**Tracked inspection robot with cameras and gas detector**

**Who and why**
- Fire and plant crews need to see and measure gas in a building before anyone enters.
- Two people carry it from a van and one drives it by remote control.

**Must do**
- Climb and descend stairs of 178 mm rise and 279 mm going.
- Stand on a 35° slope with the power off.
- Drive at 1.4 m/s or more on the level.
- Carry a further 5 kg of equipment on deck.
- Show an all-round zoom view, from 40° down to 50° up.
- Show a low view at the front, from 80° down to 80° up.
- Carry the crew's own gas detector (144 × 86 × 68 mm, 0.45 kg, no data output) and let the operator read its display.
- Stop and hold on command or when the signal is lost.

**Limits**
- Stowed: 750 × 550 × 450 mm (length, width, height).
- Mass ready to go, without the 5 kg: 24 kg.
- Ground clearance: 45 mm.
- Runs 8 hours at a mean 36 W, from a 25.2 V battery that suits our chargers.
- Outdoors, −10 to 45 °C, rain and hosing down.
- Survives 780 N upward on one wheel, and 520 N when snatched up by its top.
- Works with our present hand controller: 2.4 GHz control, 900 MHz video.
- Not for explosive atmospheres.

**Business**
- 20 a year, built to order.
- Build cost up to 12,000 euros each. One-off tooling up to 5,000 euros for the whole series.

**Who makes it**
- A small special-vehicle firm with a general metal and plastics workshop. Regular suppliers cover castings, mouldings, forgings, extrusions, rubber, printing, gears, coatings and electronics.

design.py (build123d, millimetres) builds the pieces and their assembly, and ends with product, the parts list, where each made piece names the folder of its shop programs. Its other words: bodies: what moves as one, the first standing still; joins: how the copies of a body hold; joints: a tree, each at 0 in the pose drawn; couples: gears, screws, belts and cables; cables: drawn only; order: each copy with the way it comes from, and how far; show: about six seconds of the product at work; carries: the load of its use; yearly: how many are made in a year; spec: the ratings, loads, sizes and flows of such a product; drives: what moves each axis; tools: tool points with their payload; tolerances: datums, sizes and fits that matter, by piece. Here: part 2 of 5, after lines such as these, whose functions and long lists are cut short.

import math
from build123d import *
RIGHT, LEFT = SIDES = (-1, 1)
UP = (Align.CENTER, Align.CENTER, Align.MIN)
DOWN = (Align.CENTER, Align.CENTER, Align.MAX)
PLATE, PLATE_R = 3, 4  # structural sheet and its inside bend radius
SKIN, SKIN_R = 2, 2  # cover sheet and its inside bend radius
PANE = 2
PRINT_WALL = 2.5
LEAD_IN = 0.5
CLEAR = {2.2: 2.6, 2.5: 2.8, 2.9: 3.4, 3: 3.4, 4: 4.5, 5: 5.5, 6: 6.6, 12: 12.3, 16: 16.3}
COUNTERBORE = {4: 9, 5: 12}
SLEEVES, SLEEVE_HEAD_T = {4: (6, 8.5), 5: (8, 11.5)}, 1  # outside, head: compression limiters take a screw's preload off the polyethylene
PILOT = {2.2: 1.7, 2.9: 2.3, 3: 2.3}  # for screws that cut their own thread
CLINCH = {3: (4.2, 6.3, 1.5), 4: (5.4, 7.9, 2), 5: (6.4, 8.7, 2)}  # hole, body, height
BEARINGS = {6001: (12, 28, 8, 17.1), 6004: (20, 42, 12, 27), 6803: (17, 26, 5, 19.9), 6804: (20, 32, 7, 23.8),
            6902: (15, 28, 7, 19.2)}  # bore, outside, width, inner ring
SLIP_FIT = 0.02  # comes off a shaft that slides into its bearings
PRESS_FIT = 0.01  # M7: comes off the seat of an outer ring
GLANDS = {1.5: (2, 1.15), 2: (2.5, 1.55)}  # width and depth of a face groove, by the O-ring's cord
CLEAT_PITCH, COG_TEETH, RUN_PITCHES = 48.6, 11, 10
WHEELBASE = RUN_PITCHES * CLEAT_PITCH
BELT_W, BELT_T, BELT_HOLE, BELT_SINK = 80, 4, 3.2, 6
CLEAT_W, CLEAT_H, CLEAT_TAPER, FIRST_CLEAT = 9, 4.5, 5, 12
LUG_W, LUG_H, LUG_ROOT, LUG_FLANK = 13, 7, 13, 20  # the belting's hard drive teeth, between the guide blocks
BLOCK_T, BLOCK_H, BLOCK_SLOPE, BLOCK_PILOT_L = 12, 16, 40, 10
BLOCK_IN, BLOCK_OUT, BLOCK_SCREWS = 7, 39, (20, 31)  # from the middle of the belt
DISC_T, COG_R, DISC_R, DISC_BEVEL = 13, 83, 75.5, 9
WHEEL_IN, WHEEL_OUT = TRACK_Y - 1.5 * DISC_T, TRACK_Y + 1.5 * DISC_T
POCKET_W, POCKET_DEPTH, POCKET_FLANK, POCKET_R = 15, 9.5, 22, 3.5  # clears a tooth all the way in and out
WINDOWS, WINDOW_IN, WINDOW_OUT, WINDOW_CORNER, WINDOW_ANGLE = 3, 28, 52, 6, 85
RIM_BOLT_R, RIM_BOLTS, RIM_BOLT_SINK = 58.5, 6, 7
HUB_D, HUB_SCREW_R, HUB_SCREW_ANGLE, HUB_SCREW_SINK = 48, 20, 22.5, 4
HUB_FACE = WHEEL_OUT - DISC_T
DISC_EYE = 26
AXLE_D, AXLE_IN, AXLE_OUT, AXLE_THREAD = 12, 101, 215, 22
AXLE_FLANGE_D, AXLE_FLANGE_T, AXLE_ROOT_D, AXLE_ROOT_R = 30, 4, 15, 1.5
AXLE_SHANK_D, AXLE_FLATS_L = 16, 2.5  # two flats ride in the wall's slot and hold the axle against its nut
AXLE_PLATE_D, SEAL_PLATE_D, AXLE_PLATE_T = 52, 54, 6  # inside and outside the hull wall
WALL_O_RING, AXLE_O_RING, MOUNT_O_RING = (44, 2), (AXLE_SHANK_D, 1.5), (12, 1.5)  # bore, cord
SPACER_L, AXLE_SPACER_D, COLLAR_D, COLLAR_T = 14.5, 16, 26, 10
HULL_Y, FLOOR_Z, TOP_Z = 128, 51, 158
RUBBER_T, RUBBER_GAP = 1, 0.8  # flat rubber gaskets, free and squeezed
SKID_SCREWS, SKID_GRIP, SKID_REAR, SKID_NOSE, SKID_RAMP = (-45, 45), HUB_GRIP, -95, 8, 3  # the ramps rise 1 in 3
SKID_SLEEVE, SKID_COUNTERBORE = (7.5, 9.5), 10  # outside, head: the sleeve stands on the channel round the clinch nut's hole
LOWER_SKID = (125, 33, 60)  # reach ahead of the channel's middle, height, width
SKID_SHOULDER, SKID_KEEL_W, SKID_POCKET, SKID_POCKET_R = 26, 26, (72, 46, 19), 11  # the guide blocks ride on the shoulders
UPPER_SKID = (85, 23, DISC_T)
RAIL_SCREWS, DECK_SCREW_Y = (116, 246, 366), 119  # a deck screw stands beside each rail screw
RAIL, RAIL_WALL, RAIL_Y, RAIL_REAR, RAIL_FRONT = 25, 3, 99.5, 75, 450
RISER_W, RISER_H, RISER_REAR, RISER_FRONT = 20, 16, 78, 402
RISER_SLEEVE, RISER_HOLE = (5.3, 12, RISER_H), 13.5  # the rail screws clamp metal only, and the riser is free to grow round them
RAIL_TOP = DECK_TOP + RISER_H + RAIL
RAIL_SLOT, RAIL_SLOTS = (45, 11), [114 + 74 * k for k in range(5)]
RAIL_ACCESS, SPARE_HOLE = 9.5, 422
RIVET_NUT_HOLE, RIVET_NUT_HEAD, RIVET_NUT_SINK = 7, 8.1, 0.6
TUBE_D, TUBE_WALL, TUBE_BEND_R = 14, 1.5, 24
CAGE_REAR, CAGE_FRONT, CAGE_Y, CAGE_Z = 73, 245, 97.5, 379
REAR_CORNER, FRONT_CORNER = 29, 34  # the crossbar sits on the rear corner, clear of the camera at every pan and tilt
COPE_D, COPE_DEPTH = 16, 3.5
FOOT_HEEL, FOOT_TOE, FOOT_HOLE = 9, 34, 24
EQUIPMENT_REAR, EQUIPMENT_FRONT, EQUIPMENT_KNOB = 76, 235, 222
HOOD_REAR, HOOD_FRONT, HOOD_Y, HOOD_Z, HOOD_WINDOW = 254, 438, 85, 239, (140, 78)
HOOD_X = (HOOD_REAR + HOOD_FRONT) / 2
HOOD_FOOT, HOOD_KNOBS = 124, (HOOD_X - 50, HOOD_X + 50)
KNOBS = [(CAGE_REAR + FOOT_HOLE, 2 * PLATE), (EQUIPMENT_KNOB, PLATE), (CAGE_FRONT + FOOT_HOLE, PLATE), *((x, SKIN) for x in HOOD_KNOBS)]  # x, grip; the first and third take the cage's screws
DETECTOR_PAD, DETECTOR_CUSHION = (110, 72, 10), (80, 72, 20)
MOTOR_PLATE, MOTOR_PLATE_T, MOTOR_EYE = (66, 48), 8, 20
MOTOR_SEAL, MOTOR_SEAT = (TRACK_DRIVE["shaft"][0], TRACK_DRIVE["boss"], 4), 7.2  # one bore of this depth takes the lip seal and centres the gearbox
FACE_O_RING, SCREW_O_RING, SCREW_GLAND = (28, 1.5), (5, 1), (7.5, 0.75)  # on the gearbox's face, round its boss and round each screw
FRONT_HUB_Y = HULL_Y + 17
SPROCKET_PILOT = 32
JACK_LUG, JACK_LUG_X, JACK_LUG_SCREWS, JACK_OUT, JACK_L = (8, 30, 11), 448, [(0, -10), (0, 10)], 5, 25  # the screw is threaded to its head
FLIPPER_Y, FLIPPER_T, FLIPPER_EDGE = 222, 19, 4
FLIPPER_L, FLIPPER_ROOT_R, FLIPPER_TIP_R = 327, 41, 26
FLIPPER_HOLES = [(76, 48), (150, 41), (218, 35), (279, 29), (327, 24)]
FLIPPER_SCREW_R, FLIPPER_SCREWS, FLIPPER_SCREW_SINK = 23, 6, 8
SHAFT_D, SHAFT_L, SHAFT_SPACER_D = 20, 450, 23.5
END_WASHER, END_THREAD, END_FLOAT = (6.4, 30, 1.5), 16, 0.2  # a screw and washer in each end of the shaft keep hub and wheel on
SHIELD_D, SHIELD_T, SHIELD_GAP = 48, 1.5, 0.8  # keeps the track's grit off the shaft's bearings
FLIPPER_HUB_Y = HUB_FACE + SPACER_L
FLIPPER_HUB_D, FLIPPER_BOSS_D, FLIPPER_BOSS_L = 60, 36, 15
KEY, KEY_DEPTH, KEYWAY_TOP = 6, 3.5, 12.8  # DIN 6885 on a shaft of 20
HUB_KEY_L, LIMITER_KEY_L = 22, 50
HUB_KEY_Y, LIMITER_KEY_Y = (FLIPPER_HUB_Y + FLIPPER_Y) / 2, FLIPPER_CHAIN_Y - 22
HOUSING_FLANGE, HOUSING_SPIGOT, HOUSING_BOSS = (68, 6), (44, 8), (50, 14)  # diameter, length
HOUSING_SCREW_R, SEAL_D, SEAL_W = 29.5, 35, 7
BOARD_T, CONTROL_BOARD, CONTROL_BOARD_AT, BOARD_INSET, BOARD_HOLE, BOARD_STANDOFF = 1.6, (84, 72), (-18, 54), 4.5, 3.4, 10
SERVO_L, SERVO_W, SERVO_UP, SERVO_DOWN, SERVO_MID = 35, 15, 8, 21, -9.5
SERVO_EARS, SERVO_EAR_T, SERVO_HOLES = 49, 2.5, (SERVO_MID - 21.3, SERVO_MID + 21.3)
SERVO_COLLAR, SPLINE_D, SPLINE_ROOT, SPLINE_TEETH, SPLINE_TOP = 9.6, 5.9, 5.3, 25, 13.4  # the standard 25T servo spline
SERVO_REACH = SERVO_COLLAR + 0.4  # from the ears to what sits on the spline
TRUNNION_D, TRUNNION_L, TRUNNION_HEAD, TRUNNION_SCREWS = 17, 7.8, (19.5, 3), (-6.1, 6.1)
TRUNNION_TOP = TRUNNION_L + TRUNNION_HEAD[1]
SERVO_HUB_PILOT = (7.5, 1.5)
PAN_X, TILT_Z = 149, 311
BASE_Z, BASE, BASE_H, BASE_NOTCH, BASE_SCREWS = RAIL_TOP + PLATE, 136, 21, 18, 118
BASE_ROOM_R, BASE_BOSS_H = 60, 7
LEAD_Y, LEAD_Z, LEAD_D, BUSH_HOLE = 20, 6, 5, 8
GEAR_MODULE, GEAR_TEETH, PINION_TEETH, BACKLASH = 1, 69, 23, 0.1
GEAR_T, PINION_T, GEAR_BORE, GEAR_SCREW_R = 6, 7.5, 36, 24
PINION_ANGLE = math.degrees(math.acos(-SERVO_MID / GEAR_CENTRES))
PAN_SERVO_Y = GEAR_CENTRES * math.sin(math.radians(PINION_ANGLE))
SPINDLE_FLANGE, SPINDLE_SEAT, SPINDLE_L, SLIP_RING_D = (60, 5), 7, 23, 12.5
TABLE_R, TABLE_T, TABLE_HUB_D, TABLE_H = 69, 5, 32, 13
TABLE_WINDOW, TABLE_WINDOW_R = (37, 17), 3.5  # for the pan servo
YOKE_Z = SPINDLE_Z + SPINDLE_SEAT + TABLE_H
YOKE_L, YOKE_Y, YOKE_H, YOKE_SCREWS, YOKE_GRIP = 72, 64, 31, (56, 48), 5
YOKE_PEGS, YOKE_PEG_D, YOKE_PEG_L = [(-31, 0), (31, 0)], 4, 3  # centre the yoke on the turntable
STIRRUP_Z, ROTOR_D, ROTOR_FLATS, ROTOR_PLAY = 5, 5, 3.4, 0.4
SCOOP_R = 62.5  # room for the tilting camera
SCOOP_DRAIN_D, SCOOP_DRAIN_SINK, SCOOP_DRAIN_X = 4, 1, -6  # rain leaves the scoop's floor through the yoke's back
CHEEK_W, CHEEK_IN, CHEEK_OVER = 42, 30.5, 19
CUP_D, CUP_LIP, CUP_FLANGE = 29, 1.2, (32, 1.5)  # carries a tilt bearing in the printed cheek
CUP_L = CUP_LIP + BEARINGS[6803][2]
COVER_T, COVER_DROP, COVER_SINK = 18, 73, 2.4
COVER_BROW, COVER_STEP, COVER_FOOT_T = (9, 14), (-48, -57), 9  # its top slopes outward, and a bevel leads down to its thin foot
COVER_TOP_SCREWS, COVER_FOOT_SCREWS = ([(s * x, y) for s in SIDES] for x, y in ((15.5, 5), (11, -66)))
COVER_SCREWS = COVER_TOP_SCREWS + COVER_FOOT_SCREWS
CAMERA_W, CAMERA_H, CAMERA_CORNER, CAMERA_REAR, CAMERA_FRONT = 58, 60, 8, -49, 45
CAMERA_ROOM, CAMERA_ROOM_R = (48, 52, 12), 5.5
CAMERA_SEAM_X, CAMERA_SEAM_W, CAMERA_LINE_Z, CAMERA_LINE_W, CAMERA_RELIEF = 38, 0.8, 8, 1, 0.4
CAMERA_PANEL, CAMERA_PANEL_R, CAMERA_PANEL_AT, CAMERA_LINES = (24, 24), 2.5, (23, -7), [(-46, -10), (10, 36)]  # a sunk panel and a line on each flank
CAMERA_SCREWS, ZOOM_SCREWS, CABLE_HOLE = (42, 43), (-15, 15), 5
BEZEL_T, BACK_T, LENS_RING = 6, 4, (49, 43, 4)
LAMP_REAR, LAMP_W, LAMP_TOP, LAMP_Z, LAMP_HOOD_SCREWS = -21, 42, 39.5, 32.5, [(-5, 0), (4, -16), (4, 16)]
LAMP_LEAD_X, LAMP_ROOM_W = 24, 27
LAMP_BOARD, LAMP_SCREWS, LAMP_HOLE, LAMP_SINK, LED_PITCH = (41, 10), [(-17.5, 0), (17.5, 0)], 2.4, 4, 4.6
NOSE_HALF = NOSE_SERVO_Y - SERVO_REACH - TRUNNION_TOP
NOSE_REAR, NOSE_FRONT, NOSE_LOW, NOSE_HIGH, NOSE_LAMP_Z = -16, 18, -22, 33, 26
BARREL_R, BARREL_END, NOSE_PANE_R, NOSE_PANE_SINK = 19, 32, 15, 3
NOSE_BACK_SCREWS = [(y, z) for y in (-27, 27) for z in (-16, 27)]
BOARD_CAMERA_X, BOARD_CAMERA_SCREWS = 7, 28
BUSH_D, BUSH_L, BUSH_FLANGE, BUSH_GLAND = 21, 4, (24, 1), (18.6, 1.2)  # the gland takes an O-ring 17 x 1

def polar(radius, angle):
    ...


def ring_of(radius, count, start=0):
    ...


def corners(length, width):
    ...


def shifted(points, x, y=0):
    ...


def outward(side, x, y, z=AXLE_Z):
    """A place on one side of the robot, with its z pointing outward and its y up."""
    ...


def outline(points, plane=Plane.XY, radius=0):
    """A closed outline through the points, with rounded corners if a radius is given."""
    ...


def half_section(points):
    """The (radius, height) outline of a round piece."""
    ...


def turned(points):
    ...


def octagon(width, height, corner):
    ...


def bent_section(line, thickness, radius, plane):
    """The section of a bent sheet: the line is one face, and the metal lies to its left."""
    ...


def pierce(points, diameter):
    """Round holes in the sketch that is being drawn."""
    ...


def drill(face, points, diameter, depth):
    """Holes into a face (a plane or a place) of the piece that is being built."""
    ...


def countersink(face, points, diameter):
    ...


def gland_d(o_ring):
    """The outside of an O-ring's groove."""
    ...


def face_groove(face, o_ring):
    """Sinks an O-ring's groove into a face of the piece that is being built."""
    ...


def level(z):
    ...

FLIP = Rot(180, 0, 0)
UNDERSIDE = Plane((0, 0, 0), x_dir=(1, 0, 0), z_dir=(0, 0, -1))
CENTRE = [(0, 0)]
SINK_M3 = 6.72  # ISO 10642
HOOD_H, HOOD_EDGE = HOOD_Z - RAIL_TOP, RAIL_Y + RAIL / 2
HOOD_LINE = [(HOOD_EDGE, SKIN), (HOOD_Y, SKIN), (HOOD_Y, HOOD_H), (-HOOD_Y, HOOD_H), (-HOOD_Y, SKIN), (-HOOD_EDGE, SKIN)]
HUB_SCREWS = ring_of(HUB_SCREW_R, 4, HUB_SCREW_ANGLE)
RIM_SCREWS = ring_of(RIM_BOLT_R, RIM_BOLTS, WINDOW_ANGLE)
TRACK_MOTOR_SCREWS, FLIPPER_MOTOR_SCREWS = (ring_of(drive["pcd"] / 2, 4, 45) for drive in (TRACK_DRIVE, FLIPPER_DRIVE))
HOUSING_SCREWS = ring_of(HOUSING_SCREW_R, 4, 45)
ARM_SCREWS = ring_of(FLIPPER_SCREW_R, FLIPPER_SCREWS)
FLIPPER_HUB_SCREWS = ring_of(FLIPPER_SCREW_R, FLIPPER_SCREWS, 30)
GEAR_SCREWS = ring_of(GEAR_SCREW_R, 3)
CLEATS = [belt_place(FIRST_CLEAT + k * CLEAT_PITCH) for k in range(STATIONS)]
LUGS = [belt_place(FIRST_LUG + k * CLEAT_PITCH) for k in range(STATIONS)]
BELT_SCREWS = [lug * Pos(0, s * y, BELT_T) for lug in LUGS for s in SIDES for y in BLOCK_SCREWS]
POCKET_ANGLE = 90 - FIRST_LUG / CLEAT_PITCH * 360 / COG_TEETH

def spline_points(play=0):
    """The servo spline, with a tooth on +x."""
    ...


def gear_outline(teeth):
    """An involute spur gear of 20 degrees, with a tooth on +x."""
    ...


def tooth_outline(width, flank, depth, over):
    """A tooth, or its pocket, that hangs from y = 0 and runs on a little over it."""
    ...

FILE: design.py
def make_track_belt():  # bought belting; its plies and its laced splice aren't drawn
    top = BELT_T + CLEAT_H
    with BuildPart(mode=Mode.PRIVATE) as cleat:
        with BuildSketch(Plane.XZ) as rib:
            with Locations((0, BELT_T / 2)):
                Rectangle(CLEAT_W, top - BELT_T / 2, align=(Align.CENTER, Align.MIN))
            fillet(rib.vertices().group_by(Axis.Y)[-1], 3)
        extrude(amount=BELT_W / 2, both=True)
        for s in SIDES:
            bevel = [(s * BELT_W / 2, BELT_T + 1), (s * BELT_W / 2, top + 1), (s * (BELT_W / 2 - CLEAT_TAPER), top + 1)]
            extrude(outline(bevel, Plane.YZ), CLEAT_W, both=True, mode=Mode.SUBTRACT)
    with BuildPart(mode=Mode.PRIVATE) as lug:
        extrude(outline(tooth_outline(LUG_ROOT, LUG_FLANK, LUG_H, 1), Plane.XZ), LUG_W / 2, both=True)
    with BuildPart(mode=Mode.PRIVATE) as seat:
        hole, head = BELT_HOLE / 2, BELT_SINK / 2
        revolve(half_section([(0, 1), (head, 1), (head, 0), (hole, hole - head), (hole, -BELT_T - 1), (0, -BELT_T - 1)]), Axis.Z)
    with BuildPart() as belt:
        with BuildSketch():
            SlotCenterToCenter(WHEELBASE, 2 * (COG_R + BELT_T))
            SlotCenterToCenter(WHEELBASE, 2 * COG_R, mode=Mode.SUBTRACT)
        extrude(amount=BELT_W / 2, both=True)
        with Locations(*CLEATS):
            add(cleat.part)
        with Locations(*LUGS):
            add(lug.part)
        with Locations(*BELT_SCREWS):
            add(seat.part, mode=Mode.SUBTRACT)
    return belt.part


def make_guide_block():
    tip = BLOCK_IN + BLOCK_H * math.tan(math.radians(BLOCK_SLOPE))
    with BuildPart() as block:
        extrude(outline([(BLOCK_IN, 0), (tip, -BLOCK_H), (BLOCK_OUT, -BLOCK_H), (BLOCK_OUT, 0)], Plane.YZ), BLOCK_T / 2, both=True)
        drill(level(0), [(0, y) for y in BLOCK_SCREWS], PILOT[3], BLOCK_PILOT_L)
    return block.part


def wheel_window():
    with BuildSketch() as window:
        Circle(WINDOW_OUT)
        with Locations((WINDOW_IN, 0)):
            Rectangle(WINDOW_OUT, 2 * WINDOW_OUT, align=(Align.MIN, Align.CENTER), mode=Mode.INTERSECT)
        fillet(window.vertices().group_by(Axis.X)[0], WINDOW_CORNER)
    return window.sketch


def cog_outline():
    pocket = outline([(y, x) for x, y in reversed(tooth_outline(POCKET_W, POCKET_FLANK, POCKET_DEPTH, 2))])
    with BuildSketch() as cog:
        Circle(COG_R)
        with PolarLocations(COG_R, COG_TEETH, POCKET_ANGLE):
            add(pocket, mode=Mode.SUBTRACT)
        fillet(cog.vertices().filter_by(lambda v: math.hypot(v.X, v.Y) < COG_R - 1), POCKET_R)
    return cog.sketch


def disc_openings(bore):
    """The three windows, the bore and the six bolt holes of a wheel disc."""
    window = wheel_window()
    with BuildSketch() as openings:
        Circle(bore / 2)
        with PolarLocations(0, WINDOWS, WINDOW_ANGLE):
            add(window)
        with Locations(*RIM_SCREWS):
            Circle(SLEEVES[4][0] / 2)
    return openings.sketch


def side_disc(bore):
    """Its bevel runs between the sloped guide blocks."""
    with BuildPart() as disc:
        Cylinder(DISC_R, DISC_T, align=UP)
        chamfer(disc.edges().group_by(Axis.Z)[-1], DISC_BEVEL)
        extrude(disc_openings(bore), DISC_T, mode=Mode.SUBTRACT)
    return disc.part


def make_outer_disc():
    with BuildPart() as disc:
        add(side_disc(DISC_EYE))
        drill(level(DISC_T), RIM_SCREWS, COUNTERBORE[4], RIM_BOLT_SINK)
        drill(level(DISC_T), HUB_SCREWS, SLEEVES[4][0], DISC_T)
        drill(level(DISC_T), HUB_SCREWS, COUNTERBORE[4], HUB_SCREW_SINK)
    return disc.part


def make_inner_disc():
    return side_disc(HUB_D)


def make_cog_disc():
    with BuildPart() as disc:
        extrude(cog_outline(), DISC_T)
        extrude(disc_openings(HUB_D), DISC_T, mode=Mode.SUBTRACT)
    return disc.part


def hub_section(bearing, length, pilot=0):
    """A wheel hub with a bearing seat in each end; the driven one has a pilot for its sprocket below z = 0."""
    seat, width, rim, c = (BEARINGS[bearing][1] - PRESS_FIT) / 2, BEARINGS[bearing][2], HUB_D / 2 - 0.1, LEAD_IN
    inside = [(seat + c, length), (seat, length - c), (seat, length - width), (seat - 2, length - width),
              (seat - 2, width - pilot), (seat, width - pilot), (seat, c - pilot), (seat + c, -pilot)]
    nose = [(SPROCKET_PILOT / 2 - 0.05, -pilot), (SPROCKET_PILOT / 2 - 0.05, 0)] if pilot else []
    return nose + [(rim - c, 0), (rim, c), (rim, length - c), (rim - c, length)] + inside


FRONT_HUB_L, REAR_HUB_L, HUB_PILOT_L, HUB_THREAD = HUB_FACE - FRONT_HUB_Y, HUB_FACE - WHEEL_IN, 3, 14
FRONT_HUB_SECTION = hub_section(6001, FRONT_HUB_L, HUB_PILOT_L)
REAR_HUB_SECTION = hub_section(6804, REAR_HUB_L)


def make_front_hub():
    with BuildPart() as hub:
        revolve(half_section(FRONT_HUB_SECTION), Axis.Z)
        drill(level(FRONT_HUB_L), HUB_SCREWS, 4, HUB_THREAD)
        drill(level(HUB_THREAD), HUB_SCREWS, 4, HUB_THREAD)
    return hub.part


def make_rear_hub():
    with BuildPart() as hub:
        revolve(half_section(REAR_HUB_SECTION), Axis.Z)
        drill(level(REAR_HUB_L), HUB_SCREWS, 4, HUB_THREAD)
    return hub.part


AXLE_FACE = AXLE_PLATE_T + AXLE_FLANGE_T


def axle_section():
    """z = 0 is the outside of the hull wall. The outer bearing is clamped to the shoulder; the inner one floats on the root."""
    r, shank, flange = AXLE_D / 2, AXLE_SHANK_D / 2 - 0.05, AXLE_FLANGE_D / 2
    root, journal, c = (AXLE_ROOT_D - SLIP_FIT) / 2, (AXLE_D - SLIP_FIT) / 2, LEAD_IN
    inner, outer, shoulder = AXLE_IN - HULL_Y, AXLE_OUT - HULL_Y, HUB_FACE - BEARINGS[6001][2] - HULL_Y
    return [(0, inner), (r - 1.2, inner), (r, inner + 1.2), (r, -AXLE_FLATS_L), (shank - c, -AXLE_FLATS_L), (shank, c - AXLE_FLATS_L), (shank, AXLE_PLATE_T),
            (flange, AXLE_PLATE_T), (flange, AXLE_FACE), (root, AXLE_FACE), (root, shoulder - 0.3), (root - 0.3, shoulder), (journal, shoulder),
            (journal, outer - c), (journal - c, outer), (0, outer)]


def make_stub_axle():
    with BuildPart() as axle:
        revolve(half_section(axle_section()), Axis.Z)
        fillet(axle.edges().filter_by(GeomType.CIRCLE).filter_by_position(Axis.Z, AXLE_FACE - 0.1, AXLE_FACE + 0.1).sort_by(SortBy.RADIUS)[0], AXLE_ROOT_R)
        with Locations(*[(0, s * AXLE_D, LEAD_IN) for s in SIDES]):
            Box(AXLE_SHANK_D, AXLE_D, AXLE_FLATS_L + LEAD_IN, align=DOWN, mode=Mode.SUBTRACT)
    return axle.part


def make_axle_plate():  # spreads the wheel's load into the wall
    with BuildPart() as plate:
        with BuildSketch():
            Circle(AXLE_PLATE_D / 2)
            pierce(CENTRE, CLEAR[AXLE_D])
        extrude(amount=AXLE_PLATE_T)
    return plate.part


def seal_plate_section():
    bore, rim, gland, floor = AXLE_SHANK_D / 2, SEAL_PLATE_D / 2, gland_d(AXLE_O_RING) / 2, AXLE_PLATE_T - GLANDS[AXLE_O_RING[1]][1]
    return [(bore, 0), (rim, 0), (rim, AXLE_PLATE_T), (gland, AXLE_PLATE_T), (gland, floor), (bore, floor)]


def make_axle_seal_plate():  # its O-rings seal the slot and the axle at every setting
    with BuildPart() as plate:
        revolve(half_section(seal_plate_section()), Axis.Z)
        face_groove(UNDERSIDE, WALL_O_RING)
    return plate.part


def make_jack_lug():
    with BuildPart() as lug:
        Box(*JACK_LUG, align=UP)
        drill(level(JACK_LUG[2]), JACK_LUG_SCREWS, CLEAR[4], JACK_LUG[2])
        drill(Plane.YZ.offset(JACK_LUG[0] / 2), [(0, JACK_OUT)], 5, JACK_LUG[0])
    return lug.part


def sleeve_section(bore, outside, length):
    return [(bore / 2, 0), (outside / 2, 0), (outside / 2, length), (bore / 2, length)]


AXLE_SPACER_SECTION = sleeve_section(AXLE_D + 0.2, AXLE_SPACER_D, SPACER_L)
SHAFT_SPACER_SECTION = sleeve_section(SHAFT_D + 0.2, SHAFT_SPACER_D, SPACER_L)
SHIELD_SECTION = [*SHAFT_SPACER_SECTION[:2], *shifted(sleeve_section(SHAFT_SPACER_D, SHIELD_D, SHIELD_T), 0, SHIELD_GAP), *SHAFT_SPACER_SECTION[2:]]
REAR_BEARING_SPACER_SECTION = sleeve_section(SHAFT_D + 0.2, SHAFT_SPACER_D, REAR_HUB_L - 2 * BEARINGS[6804][2])


def make_axle_spacer():
    return turned(AXLE_SPACER_SECTION)


def make_shaft_spacer():  # faced to suit the width of the welded hull
    return turned(SHAFT_SPACER_SECTION)


def make_bearing_shield():
    return turned(SHIELD_SECTION)


def make_rear_bearing_spacer():
    return turned(REAR_BEARING_SPACER_SECTION)


SKID_HOLES = [(x, 0) for x in SKID_SCREWS]


def skid_sole(height):
    return Plane((0, height, 0), x_dir=(1, 0, 0), z_dir=(0, 1, 0))


def skid_outline(reach, height):
    ramp = SKID_RAMP * (height - SKID_NOSE)
    with BuildSketch() as side:
        add(outline([(SKID_REAR, 0), (reach, 0), (reach, SKID_NOSE), (reach - ramp, height), (SKID_REAR + ramp, height), (SKID_REAR, SKID_NOSE)]))
        fillet(side.vertices().filter_by(lambda v: v.Y > 1), 6)
    return side.sketch


def skid(reach, height, width):
    """A plastic bar that backs the belt; its own back lies on y = 0."""
    with BuildPart() as bar:
        extrude(skid_outline(reach, height), width / 2, both=True)
        drill(skid_sole(height), SKID_HOLES, SKID_SLEEVE[0], height)
        drill(skid_sole(height), SKID_HOLES, SKID_COUNTERBORE, height - SKID_GRIP)
    return bar.part


def make_lower_skid():
    """On a stair's edge the guide blocks slide on the shoulders; the keel guides them and stays clear of the belt's teeth."""
    _, height, width = LOWER_SKID
    with BuildPart() as bar:
        add(skid(*LOWER_SKID))
        with BuildSketch(skid_sole(SKID_SHOULDER)), Locations(*[(0, s * (SKID_KEEL_W + width) / 2) for s in SIDES]):
            Rectangle(WHEELBASE, width)
        extrude(amount=height, mode=Mode.SUBTRACT)
        with BuildSketch(skid_sole(0)):
            RectangleRounded(*SKID_POCKET[:2], SKID_POCKET_R)
        extrude(amount=SKID_POCKET[2], mode=Mode.SUBTRACT)
    return bar.part


def make_upper_skid():
    return skid(*UPPER_SKID)


# ================================================================ Flippers

ARM_PILOT_D, ARM_PILOT_L, ARM_PILOT_DEPTH = 32, SHAFT_L / 2 - END_FLOAT - FLIPPER_Y, 9


def flipper_outline():
    lean = math.degrees(math.asin((FLIPPER_ROOT_R - FLIPPER_TIP_R) / FLIPPER_L))
    root = [polar(FLIPPER_ROOT_R, a) for a in (90 - lean, 180, lean - 90)]
    tip = shifted([polar(FLIPPER_TIP_R, a) for a in (90 - lean, 0, lean - 90)], FLIPPER_L)
    with BuildSketch() as side:
        with BuildLine():
            ThreePointArc(*root)
            ThreePointArc(*tip)
            Line(root[0], tip[0])
            Line(root[2], tip[2])
        make_face()
    return side.sketch


def make_flipper_arm():
    with BuildPart() as arm:
        extrude(flipper_outline(), FLIPPER_T)
        fillet(arm.edges().group_by(Axis.Z)[0] + arm.edges().group_by(Axis.Z)[-1], FLIPPER_EDGE)
        for x, diameter in FLIPPER_HOLES:
            drill(level(FLIPPER_T), [(x, 0)], diameter, FLIPPER_T)
        drill(level(FLIPPER_T), ARM_SCREWS, SLEEVES[5][0], FLIPPER_T)
        drill(level(FLIPPER_T), ARM_SCREWS, COUNTERBORE[5], FLIPPER_SCREW_SINK)
        drill(UNDERSIDE, CENTRE, ARM_PILOT_D, ARM_PILOT_DEPTH)  # centres on the hub and covers the end screw
    return arm.part


KEYWAYS = [(-HUB_KEY_Y, HUB_KEY_L), (HUB_KEY_Y, HUB_KEY_L), (-LIMITER_KEY_Y, LIMITER_KEY_L)]  # y, length
SHAFT_CHAMFER = 1.2


def make_flipper_shaft():
    with BuildPart() as shaft:
        Cylinder((SHAFT_D - SLIP_FIT) / 2, SHAFT_L, rotation=(90, 0, 0))
        chamfer(shaft.edges().filter_by(GeomType.CIRCLE), SHAFT_CHAMFER)
        with BuildSketch(level(SHAFT_D / 2)):
            for y, length in KEYWAYS:
                with Locations((0, y)):
                    SlotOverall(length, KEY, rotation=90)
        extrude(amount=-KEY_DEPTH, mode=Mode.SUBTRACT)
        for s in SIDES:
            drill(outward(s, 0, SHAFT_L / 2, 0), CENTRE, 6, END_THREAD)
    return shaft.part


FLIPPER_HUB_L = FLIPPER_Y - FLIPPER_HUB_Y


def flipper_hub_section():
    bore, boss, rim, pilot, c = SHAFT_D / 2, FLIPPER_BOSS_D / 2, FLIPPER_HUB_D / 2, ARM_PILOT_D / 2 - 0.05, LEAD_IN
    face, end = FLIPPER_HUB_L, FLIPPER_HUB_L + ARM_PILOT_L
    return [(bore + c, 0), (boss - c, 0), (boss, c), (boss, FLIPPER_BOSS_L), (rim, FLIPPER_BOSS_L), (rim, face - c), (rim - c, face), (pilot, face), (pilot, end - c),
            (pilot - c, end), (bore + c, end), (bore, end - c), (bore, c)]


def make_flipper_hub():
    with BuildPart() as hub:
        revolve(half_section(flipper_hub_section()), Axis.Z)
        Box(KEYWAY_TOP, KEY, FLIPPER_HUB_L + ARM_PILOT_L, align=(Align.MIN, Align.CENTER, Align.MIN), mode=Mode.SUBTRACT)
        drill(level(FLIPPER_HUB_L), FLIPPER_HUB_SCREWS, 5, FLIPPER_HUB_L - FLIPPER_BOSS_L)
        drill(Plane.XZ.offset(FLIPPER_BOSS_D / 2), [(0, FLIPPER_BOSS_L / 2)], 5, FLIPPER_BOSS_D / 2)  # set screw
    return hub.part


def housing_section():
    (flange, flange_t), (spigot, spigot_l), (boss, boss_l) = ((d / 2, length) for d, length in (HOUSING_FLANGE, HOUSING_SPIGOT, HOUSING_BOSS))
    seat, floor, seal, c = (BEARINGS[6004][1] - PRESS_FIT) / 2, boss_l - BEARINGS[6004][2], SEAL_D / 2, LEAD_IN
    return [(seal + c, -spigot_l), (spigot - c, -spigot_l), (spigot, c - spigot_l), (spigot, 0), (flange, 0), (flange, flange_t), (boss, flange_t), (boss, boss_l - c),
            (boss - c, boss_l), (seat + c, boss_l), (seat, boss_l - c), (seat, floor), (seal, floor), (seal, c - spigot_l)]


def make_bearing_housing():
    with BuildPart() as housing:
        revolve(half_section(housing_section()), Axis.Z)
        drill(level(HOUSING_FLANGE[1]), HOUSING_SCREWS, CLEAR[4], HOUSING_FLANGE[1])
        face_groove(UNDERSIDE, WALL_O_RING)
    return housing.part


def motor_face(eye, screw_hole):
    """Covers the wall's slots at every setting of a track motor."""
    with BuildSketch() as face:
        RectangleRounded(*MOTOR_PLATE, 6)
        pierce(CENTRE, eye)
        pierce(TRACK_MOTOR_SCREWS, screw_hole)
    return face.sketch


def make_motor_plate():
    with BuildPart() as plate:
        extrude(motor_face(MOTOR_EYE, CLEAR[5]), MOTOR_PLATE_T)
        drill(UNDERSIDE, CENTRE, MOTOR_SEAL[1], MOTOR_SEAT)
        chamfer(plate.edges().filter_by(GeomType.CIRCLE).group_by(Axis.Z)[0].sort_by(SortBy.RADIUS)[-1], LEAD_IN)
        face_groove(UNDERSIDE, FACE_O_RING)
        drill(UNDERSIDE, TRACK_MOTOR_SCREWS, *SCREW_GLAND)
    return plate.part


def make_motor_gasket():  # hugs the motor's screws
    with BuildPart() as gasket:
        extrude(motor_face(MOTOR_EYE, 4.8), RUBBER_T)
    return gasket.part


# ================================================================ Rails, cage and hood

def make_rail():
    with BuildPart() as rail:
        with BuildSketch(Plane.YZ.offset(RAIL_REAR)):
            RectangleRounded(RAIL, RAIL, 1)
            Rectangle(RAIL - 2 * RAIL_WALL, RAIL - 2 * RAIL_WALL, mode=Mode.SUBTRACT)
        extrude(amount=RAIL_FRONT - RAIL_REAR)
        with BuildSketch(Plane.XZ), Locations(*[(x, 0) for x in RAIL_SLOTS]):
            SlotOverall(*RAIL_SLOT)
        extrude(amount=RAIL, both=True, mode=Mode.SUBTRACT)
        top, nuts, screws = level(RAIL / 2), [(x, 0) for x, _ in KNOBS], [(x, 0) for x in RAIL_SCREWS]
        drill(top, nuts, RIVET_NUT_HOLE, RAIL_WALL)
        drill(top, nuts, RIVET_NUT_HEAD, RIVET_NUT_SINK)
        drill(top, screws, RAIL_ACCESS, RAIL_WALL)
        drill(top, screws, CLEAR[5], RAIL)
        drill(top, [(SPARE_HOLE, 0)], 5, RAIL_WALL)
    return rail.part


def make_rail_riser():
    with BuildPart() as riser:
        with Locations(((RISER_REAR + RISER_FRONT) / 2, 0)):
            Box(RISER_FRONT - RISER_REAR, RISER_W, RISER_H, align=UP)
        drill(level(RISER_H), [(x, 0) for x in RAIL_SCREWS], RISER_HOLE, RISER_H)
    return riser.part


CAGE_FOOT_Z = RAIL_TOP + PLATE
HOOP_L, HOOP_H = CAGE_FRONT - CAGE_REAR, CAGE_Z - CAGE_FOOT_Z
HOOP_LINE = [(0, PLATE), (0, HOOP_H - REAR_CORNER), (REAR_CORNER, HOOP_H), (HOOP_L - FRONT_CORNER, HOOP_H), (HOOP_L, HOOP_H - FRONT_CORNER), (HOOP_L, 0)]
CROSSBAR_L = 2 * (CAGE_Y - TUBE_D / 2 + COPE_DEPTH)
COPE_AT = CAGE_Y + (COPE_D - TUBE_D) / 2


def tube_section(plane):
    with BuildSketch(plane) as tube:
        Circle(TUBE_D / 2)
        Circle(TUBE_D / 2 - TUBE_WALL, mode=Mode.SUBTRACT)
    return tube.sketch


def make_cage_hoop():  # the rear leg is shorter: its foot stands on the equipment plate
    with BuildPart() as hoop:
        with BuildLine(Plane.XZ) as path:
            FilletPolyline(*HOOP_LINE, radius=TUBE_BEND_R)
        sweep(tube_section(level(PLATE)), path.line)
    return hoop.part


def make_cage_crossbar():
    with BuildPart() as bar:
        extrude(tube_section(Plane.YZ), CROSSBAR_L / 2, both=True)
        drill(level(TUBE_D), [(s * COPE_AT, 0) for s in SIDES], COPE_D, 2 * TUBE_D)
    return bar.part


def make_cage_foot():
    with BuildPart() as foot:
        with BuildSketch():
            with Locations(((FOOT_TOE - FOOT_HEEL) / 2, 0)):
                RectangleRounded(FOOT_TOE + FOOT_HEEL, RAIL, 4)
            pierce([(FOOT_HOLE, 0)], CLEAR[6])
            pierce(CENTRE, 4)  # vents and drains the tube
        extrude(amount=PLATE)
    return foot.part


TURRET_BOLTS = shifted(corners(BASE_SCREWS, BASE_SCREWS), PAN_X)


def make_equipment_plate():
    with BuildPart() as plate:
        with BuildSketch():
            with Locations(((EQUIPMENT_REAR + EQUIPMENT_FRONT) / 2, 0)):
                RectangleRounded(EQUIPMENT_FRONT - EQUIPMENT_REAR, 2 * RAIL_Y + RAIL, 6)
            pierce([(x, s * RAIL_Y) for x, _ in KNOBS[:2] for s in SIDES], CLEAR[6])
            pierce(TURRET_BOLTS, CLINCH[4][0])
            pierce([(PAN_X, 0)], 110)
        extrude(amount=PLATE)
    return plate.part

def make_detector_hood():
    length, bend = HOOD_FRONT - HOOD_REAR, SKIN + SKIN_R
    side = [(HOOD_FOOT / 2, 0), (HOOD_FOOT / 2, bend + 2), (length / 2, HOOD_H - bend - 2), (length / 2, HOOD_H)]
    with BuildPart() as hood:
        extrude(bent_section(HOOD_LINE, SKIN, SKIN_R, Plane.YZ), length / 2, both=True)
        extrude(outline(side + [(-x, z) for x, z in reversed(side)], Plane.XZ), HOOD_EDGE, both=True, mode=Mode.INTERSECT)
        tips = hood.edges().filter_by(Axis.Z).group_by(Axis.Y)
        fillet(tips[0] + tips[-1], 6)
        with BuildSketch(level(HOOD_H)):
            RectangleRounded(*HOOD_WINDOW, 5)
        extrude(amount=-SKIN, mode=Mode.SUBTRACT)
        drill(level(SKIN), [(x - HOOD_X, s * RAIL_Y) for x in HOOD_KNOBS for s in SIDES], CLEAR[6], SKIN)
    return hood.part


def foam_block(length, width, thickness):
    with BuildPart() as block:
        with BuildSketch():
            RectangleRounded(length, width, 3)
        extrude(amount=thickness)
    return block.part


def make_detector_pad():
    return foam_block(*DETECTOR_PAD)


def make_detector_cushion():
    return foam_block(*DETECTOR_CUSHION)


# ================================================================ Turret

def make_turret_base():
    with BuildPart() as base:
        with BuildSketch():
            RectangleRounded(BASE, BASE, 4)
        extrude(amount=BASE_H)
        with BuildSketch(level(PLATE)):
            Circle(BASE_ROOM_R)
            with Locations(*corners(BASE, BASE)):  # the thumb screws sit in notched corners
                RectangleRounded(2 * BASE_NOTCH, 2 * BASE_NOTCH, 5)
        extrude(amount=BASE_H, mode=Mode.SUBTRACT)
        Cylinder(SPINDLE_FLANGE[0] / 2, BASE_BOSS_H, align=UP)
        with BuildSketch(level(1.5)):  # the lead passes under spindle and pinion
            Circle(SLIP_RING_D / 2 + 2)
            with BuildLine():
                FilletPolyline((0, 0), (BASE / 4, LEAD_Y), (BASE / 2 - PLATE, LEAD_Y), radius=20)
            trace(line_width=BUSH_HOLE + 1)
        extrude(amount=BUSH_HOLE + 1, mode=Mode.SUBTRACT)
        drill(Plane.YZ.offset(BASE / 2), [(LEAD_Y, LEAD_Z)], BUSH_HOLE, PLATE)
        screws = ring_of(GEAR_SCREW_R, 3, -PINION_ANGLE)
        drill(UNDERSIDE, screws, CLEAR[3], BASE_BOSS_H)
        countersink(UNDERSIDE, screws, SINK_M3)
        drill(UNDERSIDE, corners(BASE_SCREWS, BASE_SCREWS), CLEAR[4] + 0.3, PLATE)
        drill(UNDERSIDE, [(-45, 0)], 3, PLATE)  # drain
    return base.part


CIRCLIP_GROOVE = (16.2, 1.1)  # DIN 471 on a shaft of 17


def spindle_section():
    (flange_d, flange_t), journal, bore = SPINDLE_FLANGE, (BEARINGS[6803][0] - SLIP_FIT) / 2, SLIP_RING_D / 2 + 0.05
    register, shoulder = GEAR_BORE / 2 - 0.04, TRUNNION_HEAD[0] / 2
    return [(bore + LEAD_IN, 0), (flange_d / 2, 0), (flange_d / 2, flange_t), (register, flange_t), (register, flange_t + 1.2), (shoulder, flange_t + 1.2),
            (shoulder, SPINDLE_SEAT),
            (journal, SPINDLE_SEAT), (journal, SPINDLE_L - LEAD_IN), (journal - LEAD_IN, SPINDLE_L), (bore, SPINDLE_L), (bore, LEAD_IN)]


def make_pan_spindle():
    with BuildPart() as spindle:
        revolve(half_section(spindle_section()), Axis.Z)
        groove = shifted(sleeve_section(CIRCLIP_GROOVE[0], TABLE_HUB_D, CIRCLIP_GROOVE[1]), 0, SPINDLE_SEAT + TABLE_H)
        revolve(half_section(groove), Axis.Z, mode=Mode.SUBTRACT)
        drill(level(SPINDLE_FLANGE[1]), GEAR_SCREWS, CLEAR[3], SPINDLE_FLANGE[1])
    return spindle.part


PAN_BEARING_SPACER_SECTION = sleeve_section(BEARINGS[6803][0] + 0.1, TRUNNION_HEAD[0], TABLE_H - 2 * BEARINGS[6803][2])


def make_pan_bearing_spacer():
    return turned(PAN_BEARING_SPACER_SECTION)


def make_pan_gear():
    with BuildPart() as gear:
        extrude(gear_outline(GEAR_TEETH), GEAR_T)
        drill(level(GEAR_T), CENTRE, GEAR_BORE, GEAR_T)
        drill(level(GEAR_T), GEAR_SCREWS, 3, GEAR_T)
    return gear.part


PINION_SOCKET = SPLINE_TOP - SERVO_REACH


def make_pan_pinion():  # a bought servo gear
    with BuildPart() as pinion:
        extrude(gear_outline(PINION_TEETH), PINION_T)
        drill(level(PINION_T), CENTRE, CLEAR[3], PINION_T)
        extrude(outline(spline_points(), level(PINION_T)), -PINION_SOCKET, mode=Mode.SUBTRACT)
    return pinion.part


def turntable_section():
    seat, width, c = (BEARINGS[6803][1] - PRESS_FIT) / 2, BEARINGS[6803][2], LEAD_IN
    return [(seat + c, -TABLE_H), (TABLE_HUB_D / 2, -TABLE_H), (TABLE_HUB_D / 2, -TABLE_T), (TABLE_R, -TABLE_T), (TABLE_R, -c), (TABLE_R - c, 0), (seat + c, 0), (seat, -c),
            (seat, -width), (seat - 1.2, -width), (seat - 1.2, width - TABLE_H), (seat, width - TABLE_H), (seat, c - TABLE_H)]


TABLE_TAPPED = corners(*YOKE_SCREWS) + [(x - SERVO_MID, PAN_SERVO_Y) for x in SERVO_HOLES]


def make_turntable():
    with BuildPart() as table:
        revolve(half_section(turntable_section()), Axis.Z)
        with BuildSketch(), Locations((0, PAN_SERVO_Y)):
            RectangleRounded(*TABLE_WINDOW, TABLE_WINDOW_R)
        extrude(amount=-TABLE_T, mode=Mode.SUBTRACT)
        drill(level(0), TABLE_TAPPED, 3, TABLE_T)
        drill(level(0), YOKE_PEGS, YOKE_PEG_D, TABLE_T)
    return table.part


def cheek_outline(plane, inset, bottom):
    w, top, corner = CHEEK_W / 2 - inset, TILT_Z - YOKE_Z + CHEEK_OVER - inset, 8 - inset / 2
    return outline([(-w, bottom), (w, bottom), (w, top - corner), (w - corner, top), (corner - w, top), (-w, top - corner)], plane)


def make_yoke():
    axis, wall = TILT_Z - YOKE_Z, PRINT_WALL
    drain = [(0, axis - SCOOP_R - SCOOP_DRAIN_SINK + SCOOP_DRAIN_D / 2)]
    with BuildPart(mode=Mode.PRIVATE) as room:
        with BuildSketch():
            Rectangle(YOKE_L - 2 * wall, 2 * (YOKE_Y - wall))
            Circle(TABLE_R - LEAD_IN - wall, mode=Mode.INTERSECT)
        extrude(amount=YOKE_H - wall)
        for s in SIDES:
            extrude(cheek_outline(Plane(outward(s, 0, CHEEK_IN + wall, 0)), wall, 0), YOKE_Y - CHEEK_IN - 2 * wall)
            extrude(cheek_outline(Plane(outward(s, 0, YOKE_Y - wall, 0)), wall, YOKE_H + 8), wall)
        with Locations((0, 0, axis)):
            Cylinder(SCOOP_R + 2, 2 * (CHEEK_IN + wall), rotation=(90, 0, 0), mode=Mode.SUBTRACT)
            Cylinder(CUP_D / 2 + 5.5, 2 * (CHEEK_IN + CUP_L), rotation=(90, 0, 0), mode=Mode.SUBTRACT)
        drill(level(YOKE_H), corners(*YOKE_SCREWS), 12, YOKE_H)
        drill(level(YOKE_GRIP), YOKE_PEGS, 2 * YOKE_PEG_D, YOKE_GRIP)
        drill(ahead(SCOOP_DRAIN_X + wall), drain, 2 * SCOOP_DRAIN_D, YOKE_L / 2)
        with BuildSketch(Plane.XZ):  # an open fork turns the slip ring's rotor by its flats, leaves it floating, and lifts off it
            with Locations((0, STIRRUP_Z + 10)):
                Rectangle(22, 20)
                Rectangle(18, 16, mode=Mode.SUBTRACT)
                Rectangle(ROTOR_FLATS + 2 * ROTOR_PLAY, 10, align=(Align.CENTER, Align.MAX), mode=Mode.SUBTRACT)
        extrude(amount=4.5, both=True, mode=Mode.SUBTRACT)
        for s in SIDES:
            drill(outward(s, 0, YOKE_Y, axis), COVER_SCREWS, 7.5, 11)
    with BuildPart() as yoke:
        with BuildSketch():
            Rectangle(YOKE_L, 2 * YOKE_Y)
            Circle(TABLE_R - LEAD_IN, mode=Mode.INTERSECT)
        extrude(amount=YOKE_H)
        chamfer(yoke.edges().group_by(Axis.Z)[-1], 2)
        for s in SIDES:
            extrude(cheek_outline(Plane(outward(s, 0, CHEEK_IN, 0)), 0, 0), YOKE_Y - CHEEK_IN)
        with Locations((0, 0, axis)):
            Cylinder(SCOOP_R, 2 * CHEEK_IN, rotation=(90, 0, 0), mode=Mode.SUBTRACT)
        add(room.part, mode=Mode.SUBTRACT)
        drill(ahead(SCOOP_DRAIN_X), drain, SCOOP_DRAIN_D, YOKE_L / 2)
        with Locations(*YOKE_PEGS):
            Cylinder(YOKE_PEG_D / 2 - 0.15, YOKE_PEG_L, align=DOWN)
        chamfer(yoke.edges().group_by(Axis.Z)[0], LEAD_IN)
        for s in SIDES:
            face = outward(s, 0, CHEEK_IN, axis) * FLIP
            drill(face, CENTRE, CUP_D + 0.2, CUP_L)
            drill(face, CENTRE, CUP_FLANGE[0] + 0.5, CUP_FLANGE[1])
            drill(outward(s, 0, YOKE_Y, axis), COVER_SCREWS, PILOT[2.9], 11)
        drill(level(YOKE_H), corners(*YOKE_SCREWS), CLEAR[3], YOKE_H)
        drill(level(YOKE_H), corners(*YOKE_SCREWS), 6.5, YOKE_H - YOKE_GRIP)
    return yoke.part


def cup_section():
    seat, r, rim, step, c = (BEARINGS[6803][1] - PRESS_FIT) / 2, CUP_D / 2, CUP_FLANGE[0] / 2, CUP_FLANGE[1], 0.3
    return [(seat - 1.2, 0), (rim, 0), (rim, step), (r, step), (r, CUP_L - c), (r - c, CUP_L), (seat + c, CUP_L), (seat, CUP_L - c), (seat, CUP_LIP), (seat - 1.2, CUP_LIP)]


def make_tilt_bearing_cup():
    return turned(cup_section())


TILT_SERVO_Y = CAMERA_W / 2 + TRUNNION_TOP + SERVO_REACH


def cover_profile(inset):
    """A cheek cover seen from the front: brow, face, bevel and foot."""
    (drop, run), (upper, lower) = COVER_BROW, COVER_STEP
    with BuildSketch(Plane.YZ) as profile:
        add(outline([(CHEEK_OVER + drop, -COVER_T), (CHEEK_OVER + drop, COVER_T - 2 * run), (CHEEK_OVER - drop, COVER_T), (upper, COVER_T), (lower, COVER_FOOT_T),
                     (-2 * COVER_DROP, COVER_FOOT_T), (-2 * COVER_DROP, -COVER_T)]))
        if inset:
            offset(amount=-inset, kind=Kind.INTERSECTION)
    return profile.sketch


def make_cheek_cover():
    w, top, reach = CHEEK_W / 2, CHEEK_OVER, YOKE_Y - TILT_SERVO_Y
    edge = [(w - 5, -COVER_DROP), (w, -46), (w, top - 8), (w - 8, top)]
    rim = outline(edge + [(-x, y) for x, y in reversed(edge)])
    with BuildPart(mode=Mode.PRIVATE) as room:
        with BuildSketch():
            offset(rim, -PRINT_WALL)
            pierce(COVER_SCREWS, 9)
            with Locations(*[(0, y) for y in SERVO_HOLES]):
                posts = Rectangle(9, 6.6, mode=Mode.SUBTRACT)
        extrude(amount=COVER_T)
        extrude(cover_profile(PRINT_WALL), CHEEK_W, both=True, mode=Mode.INTERSECT)
    with BuildPart() as cover:
        extrude(rim, COVER_T)
        chamfer(cover.edges().group_by(Axis.Z)[-1], 1.5)
        extrude(cover_profile(0), CHEEK_W, both=True, mode=Mode.INTERSECT)
        add(room.part, mode=Mode.SUBTRACT)
        drill(level(COVER_T), [(s * (w + 1.3), y) for s in SIDES for y in (-8, -22, -36)], 4, COVER_T)  # flutes across the edges
        extrude(posts, -reach)  # they carry the servo
        drill(level(9 - reach), [(0, y) for y in SERVO_HOLES], PILOT[2.9], 9)
        drill(level(COVER_T), COVER_SCREWS, CLEAR[2.9], COVER_T)
        drill(level(COVER_T), COVER_TOP_SCREWS, 6, COVER_SINK)
        drill(level(COVER_FOOT_T), COVER_FOOT_SCREWS, 6, COVER_SINK)
    return cover.part


TRUNNION_R, TRUNNION_HOLES, TRUNNION_SINK = (TRUNNION_D - SLIP_FIT) / 2, [(x, 0) for x in TRUNNION_SCREWS], (5, 1.5)
TRUNNION_JOURNAL = [(TRUNNION_R - LEAD_IN, 0), (TRUNNION_R, LEAD_IN), (TRUNNION_R, TRUNNION_L)]


def trunnion_section():
    bore, head, c = CABLE_HOLE / 2, TRUNNION_HEAD[0] / 2, LEAD_IN
    return [(bore + c, 0), *TRUNNION_JOURNAL, (head, TRUNNION_L), (head, TRUNNION_TOP), (bore + c, TRUNNION_TOP), (bore, TRUNNION_TOP - c), (bore, c)]


def make_trunnion():  # passes a camera's cable
    with BuildPart() as trunnion:
        revolve(half_section(trunnion_section()), Axis.Z)
        drill(level(TRUNNION_TOP), TRUNNION_HOLES, CLEAR[2.5], TRUNNION_TOP)
        drill(level(TRUNNION_TOP), TRUNNION_HOLES, *TRUNNION_SINK)
    return trunnion.part


DRIVE_TRUNNION_SECTION = [(0, 0), *TRUNNION_JOURNAL, (0, TRUNNION_L)]
SERVO_HUB_SEAT = (SERVO_HUB_PILOT[0], SERVO_HUB_PILOT[1] + LEAD_IN)


def make_drive_trunnion():  # a bought servo hub is its head
    with BuildPart() as trunnion:
        revolve(half_section(DRIVE_TRUNNION_SECTION), Axis.Z)
        drill(level(TRUNNION_L), CENTRE, *SERVO_HUB_SEAT)
        drill(level(TRUNNION_L), TRUNNION_HOLES, CLEAR[2.5], TRUNNION_L)
    return trunnion.part


# ================================================================ Cameras

CAMERA_OUTLINE = octagon(CAMERA_W, CAMERA_H, CAMERA_CORNER)
CAMERA_SEAM = octagon(CAMERA_W - 2 * CAMERA_RELIEF, CAMERA_H - 2 * CAMERA_RELIEF, CAMERA_CORNER - CAMERA_RELIEF / 2)
CAMERA_WALL, CAMERA_ROOF = (CAMERA_W - CAMERA_ROOM[0]) / 2, (CAMERA_H - CAMERA_ROOM[1]) / 2
CAMERA_FACE, CAMERA_THREAD = CAMERA_FRONT + BEZEL_T, 11


def ahead(x):
    return Plane.YZ.offset(x)


def behind(x):
    return Plane((x, 0, 0), x_dir=(0, -1, 0), z_dir=(-1, 0, 0))


def make_camera_housing():
    with BuildPart() as housing:
        with BuildSketch(ahead(CAMERA_REAR)):
            add(outline(CAMERA_OUTLINE))
            add(outline(octagon(*CAMERA_ROOM), radius=CAMERA_ROOM_R), mode=Mode.SUBTRACT)
        extrude(amount=CAMERA_FRONT - CAMERA_REAR)
        with BuildSketch(ahead(CAMERA_SEAM_X)):
            add(outline(CAMERA_OUTLINE))
            add(outline(CAMERA_SEAM), mode=Mode.SUBTRACT)
        extrude(amount=CAMERA_SEAM_W, mode=Mode.SUBTRACT)
        with BuildSketch(*[Plane.XZ.offset(s * CAMERA_W / 2) for s in SIDES]):
            with Locations(CAMERA_PANEL_AT):
                RectangleRounded(*CAMERA_PANEL, CAMERA_PANEL_R)
            for rear, front in CAMERA_LINES:
                with Locations(((rear + front) / 2, CAMERA_LINE_Z)):
                    SlotCenterToCenter(front - rear, CAMERA_LINE_W)
        extrude(amount=CAMERA_RELIEF, both=True, mode=Mode.SUBTRACT)
        for end in (ahead(CAMERA_FRONT), behind(CAMERA_REAR)):
            drill(end, corners(*CAMERA_SCREWS), 3, CAMERA_THREAD)
        for s in SIDES:
            drill(outward(s, 0, CAMERA_W / 2, 0), TRUNNION_HOLES, 2.5, CAMERA_WALL)
        drill(outward(LEFT, 0, CAMERA_W / 2, 0), CENTRE, CABLE_HOLE, CAMERA_WALL)
        drill(level(CAMERA_H / 2), [(LAMP_LEAD_X, 0)], CABLE_HOLE, CAMERA_ROOF)
        drill(level(CAMERA_H / 2), LAMP_HOOD_SCREWS, 3, CAMERA_THREAD)
        floor, screws = UNDERSIDE.offset(CAMERA_H / 2), [(x, 0) for x in ZOOM_SCREWS]
        drill(floor, screws, CLEAR[3], CAMERA_ROOF)
        countersink(floor, screws, SINK_M3)
    return housing.part


def lamp_seat(x, z):
    """Sinks the pocket for a lamp board, with room for its resistors and lead, into a face that looks forward."""
    with Locations(ahead(x)), Locations((0, z)):
        Box(LAMP_BOARD[0] + 0.6, LAMP_BOARD[1] + 0.6, LAMP_SINK, align=DOWN, mode=Mode.SUBTRACT)
        Box(LAMP_ROOM_W, 8, 12, align=DOWN, mode=Mode.SUBTRACT)
    drill(ahead(x - LAMP_SINK), shifted(LAMP_SCREWS, 0, z), PILOT[2.2], 6)


def make_camera_bezel():
    with BuildPart() as bezel:
        with BuildSketch(ahead(CAMERA_FRONT)):
            add(outline(CAMERA_OUTLINE))
            RectangleRounded(LAMP_W + 4, LAMP_TOP, 2, align=(Align.CENTER, Align.MIN))
        extrude(amount=BEZEL_T)
        with Locations((CAMERA_FRONT, 0, CAMERA_H / 2)):  # the lamp's hood runs back along the roof
            Box(CAMERA_FRONT - LAMP_REAR, LAMP_W, LAMP_TOP - CAMERA_H / 2, align=(Align.MAX, Align.CENTER, Align.MIN))
            Box(CAMERA_FRONT - LAMP_LEAD_X + 8, LAMP_ROOM_W, LAMP_Z + 4 - CAMERA_H / 2, align=(Align.MAX, Align.CENTER, Align.MIN), mode=Mode.SUBTRACT)
        lamp_seat(CAMERA_FACE, LAMP_Z)
        drill(ahead(CAMERA_FACE), CENTRE, LENS_RING[1], BEZEL_T)
        drill(ahead(CAMERA_FACE), CENTRE, LENS_RING[0] + 0.4, LENS_RING[2])
        drill(ahead(CAMERA_FACE), corners(*CAMERA_SCREWS), CLEAR[3], BEZEL_T)
        drill(level(LAMP_TOP), LAMP_HOOD_SCREWS, CLEAR[3], LAMP_TOP - CAMERA_H / 2)
        countersink(level(LAMP_TOP), LAMP_HOOD_SCREWS, SINK_M3)
    return bezel.part


LENS_RING_SECTION = sleeve_section(LENS_RING[1], LENS_RING[0], LENS_RING[2] - 0.5)


def make_lens_ring():
    with BuildPart() as ring:
        revolve(half_section(LENS_RING_SECTION), Axis.Z)
    return ring.part


def make_camera_window():
    edge = [(26, -27), (26, 25), (LAMP_W / 2 + 2, LAMP_TOP)]
    with BuildPart() as window:
        with BuildSketch():
            add(outline(edge + [(-y, z) for y, z in reversed(edge)], radius=4))
            pierce(corners(*CAMERA_SCREWS), CLEAR[3] + 0.2)
        extrude(amount=PANE)
    return window.part


def make_camera_back():
    with BuildPart() as back:
        extrude(outline(CAMERA_OUTLINE), BACK_T)
        chamfer(back.edges().group_by(Axis.Z)[-1], 1)
        drill(level(BACK_T), corners(*CAMERA_SCREWS), CLEAR[3], BACK_T)
        countersink(level(BACK_T), corners(*CAMERA_SCREWS), SINK_M3)
    return back.part


def nose_camera_outline(plane):
    with BuildSketch(plane) as face, Locations((0, (NOSE_LOW + NOSE_HIGH) / 2)):
        RectangleRounded(2 * NOSE_HALF, NOSE_HIGH - NOSE_LOW, 4)
    return face.sketch


def make_nose_camera_shell():
    with BuildPart() as shell:
        extrude(nose_camera_outline(ahead(NOSE_REAR)), NOSE_FRONT - NOSE_REAR)
        with BuildSketch(ahead(NOSE_FRONT)):
            Circle(BARREL_R)
        extrude(amount=BARREL_END - NOSE_FRONT)
        fillet(shell.edges().group_by(Axis.X)[-1], 1.5)
        with BuildSketch(ahead(NOSE_REAR)):
            RectangleRounded(48, 38, 2)
            Rectangle(LAMP_ROOM_W, NOSE_LAMP_Z + 4, align=(Align.CENTER, Align.MIN))
        extrude(amount=NOSE_FRONT - NOSE_REAR - 6, mode=Mode.SUBTRACT)
        posts = corners(BOARD_CAMERA_SCREWS, BOARD_CAMERA_SCREWS)
        with BuildSketch(ahead(BOARD_CAMERA_X)), Locations(*posts):
            Circle(2.7)
        extrude(amount=6)
        drill(behind(BOARD_CAMERA_X), posts, PILOT[2.2], 6)
        drill(ahead(BARREL_END), CENTRE, 2 * NOSE_PANE_R - 5, BARREL_END)
        drill(ahead(BARREL_END), CENTRE, 2 * NOSE_PANE_R + 0.5, NOSE_PANE_SINK)
        lamp_seat(NOSE_FRONT, NOSE_LAMP_Z)
        drill(behind(NOSE_REAR), NOSE_BACK_SCREWS, PILOT[2.2], 6)
        for s in SIDES:
            drill(outward(s, 0, NOSE_HALF, 0), TRUNNION_HOLES, 3.5, 5)  # heat-set inserts
        drill(outward(LEFT, 0, NOSE_HALF, 0), CENTRE, CABLE_HOLE - 1, 8)
    return shell.part


def make_nose_camera_back():  # sheds the lamp's heat
    with BuildPart() as back:
        extrude(nose_camera_outline(Plane.XY), SKIN)
        drill(level(SKIN), NOSE_BACK_SCREWS, CLEAR[2.2], SKIN)
    return back.part


def make_nose_window():
    with BuildPart() as window:
        Cylinder(NOSE_PANE_R, PANE, align=UP)
    return window.part


def make_lamp_window():
    with BuildPart() as window:
        with BuildSketch():
            RectangleRounded(LAMP_BOARD[0] + 9, LAMP_BOARD[1] + 3, 2)
        extrude(amount=PANE)
    return window.part


def bush_section():
    bore, seat, (flange_d, flange_t), (gland_d, gland_l) = TRUNNION_D / 2 + 0.05, BUSH_D / 2 - 0.03, BUSH_FLANGE, BUSH_GLAND
    return [(bore, -flange_t), (flange_d / 2, -flange_t), (flange_d / 2, 0), (seat, 0), (seat, BUSH_L - 0.3), (seat - 0.3, BUSH_L), (gland_d / 2, BUSH_L),
            (gland_d / 2, BUSH_L - gland_l), (bore, BUSH_L - gland_l)]


def make_nose_bush():
    with BuildPart() as bush:
        revolve(half_section(bush_section()), Axis.Z)
    return bush.part


def make_lamp_board():
    with BuildPart() as board:
        with BuildSketch():
            Rectangle(*LAMP_BOARD)
            pierce(LAMP_SCREWS, LAMP_HOLE)
        extrude(amount=BOARD_T)
    return board.part
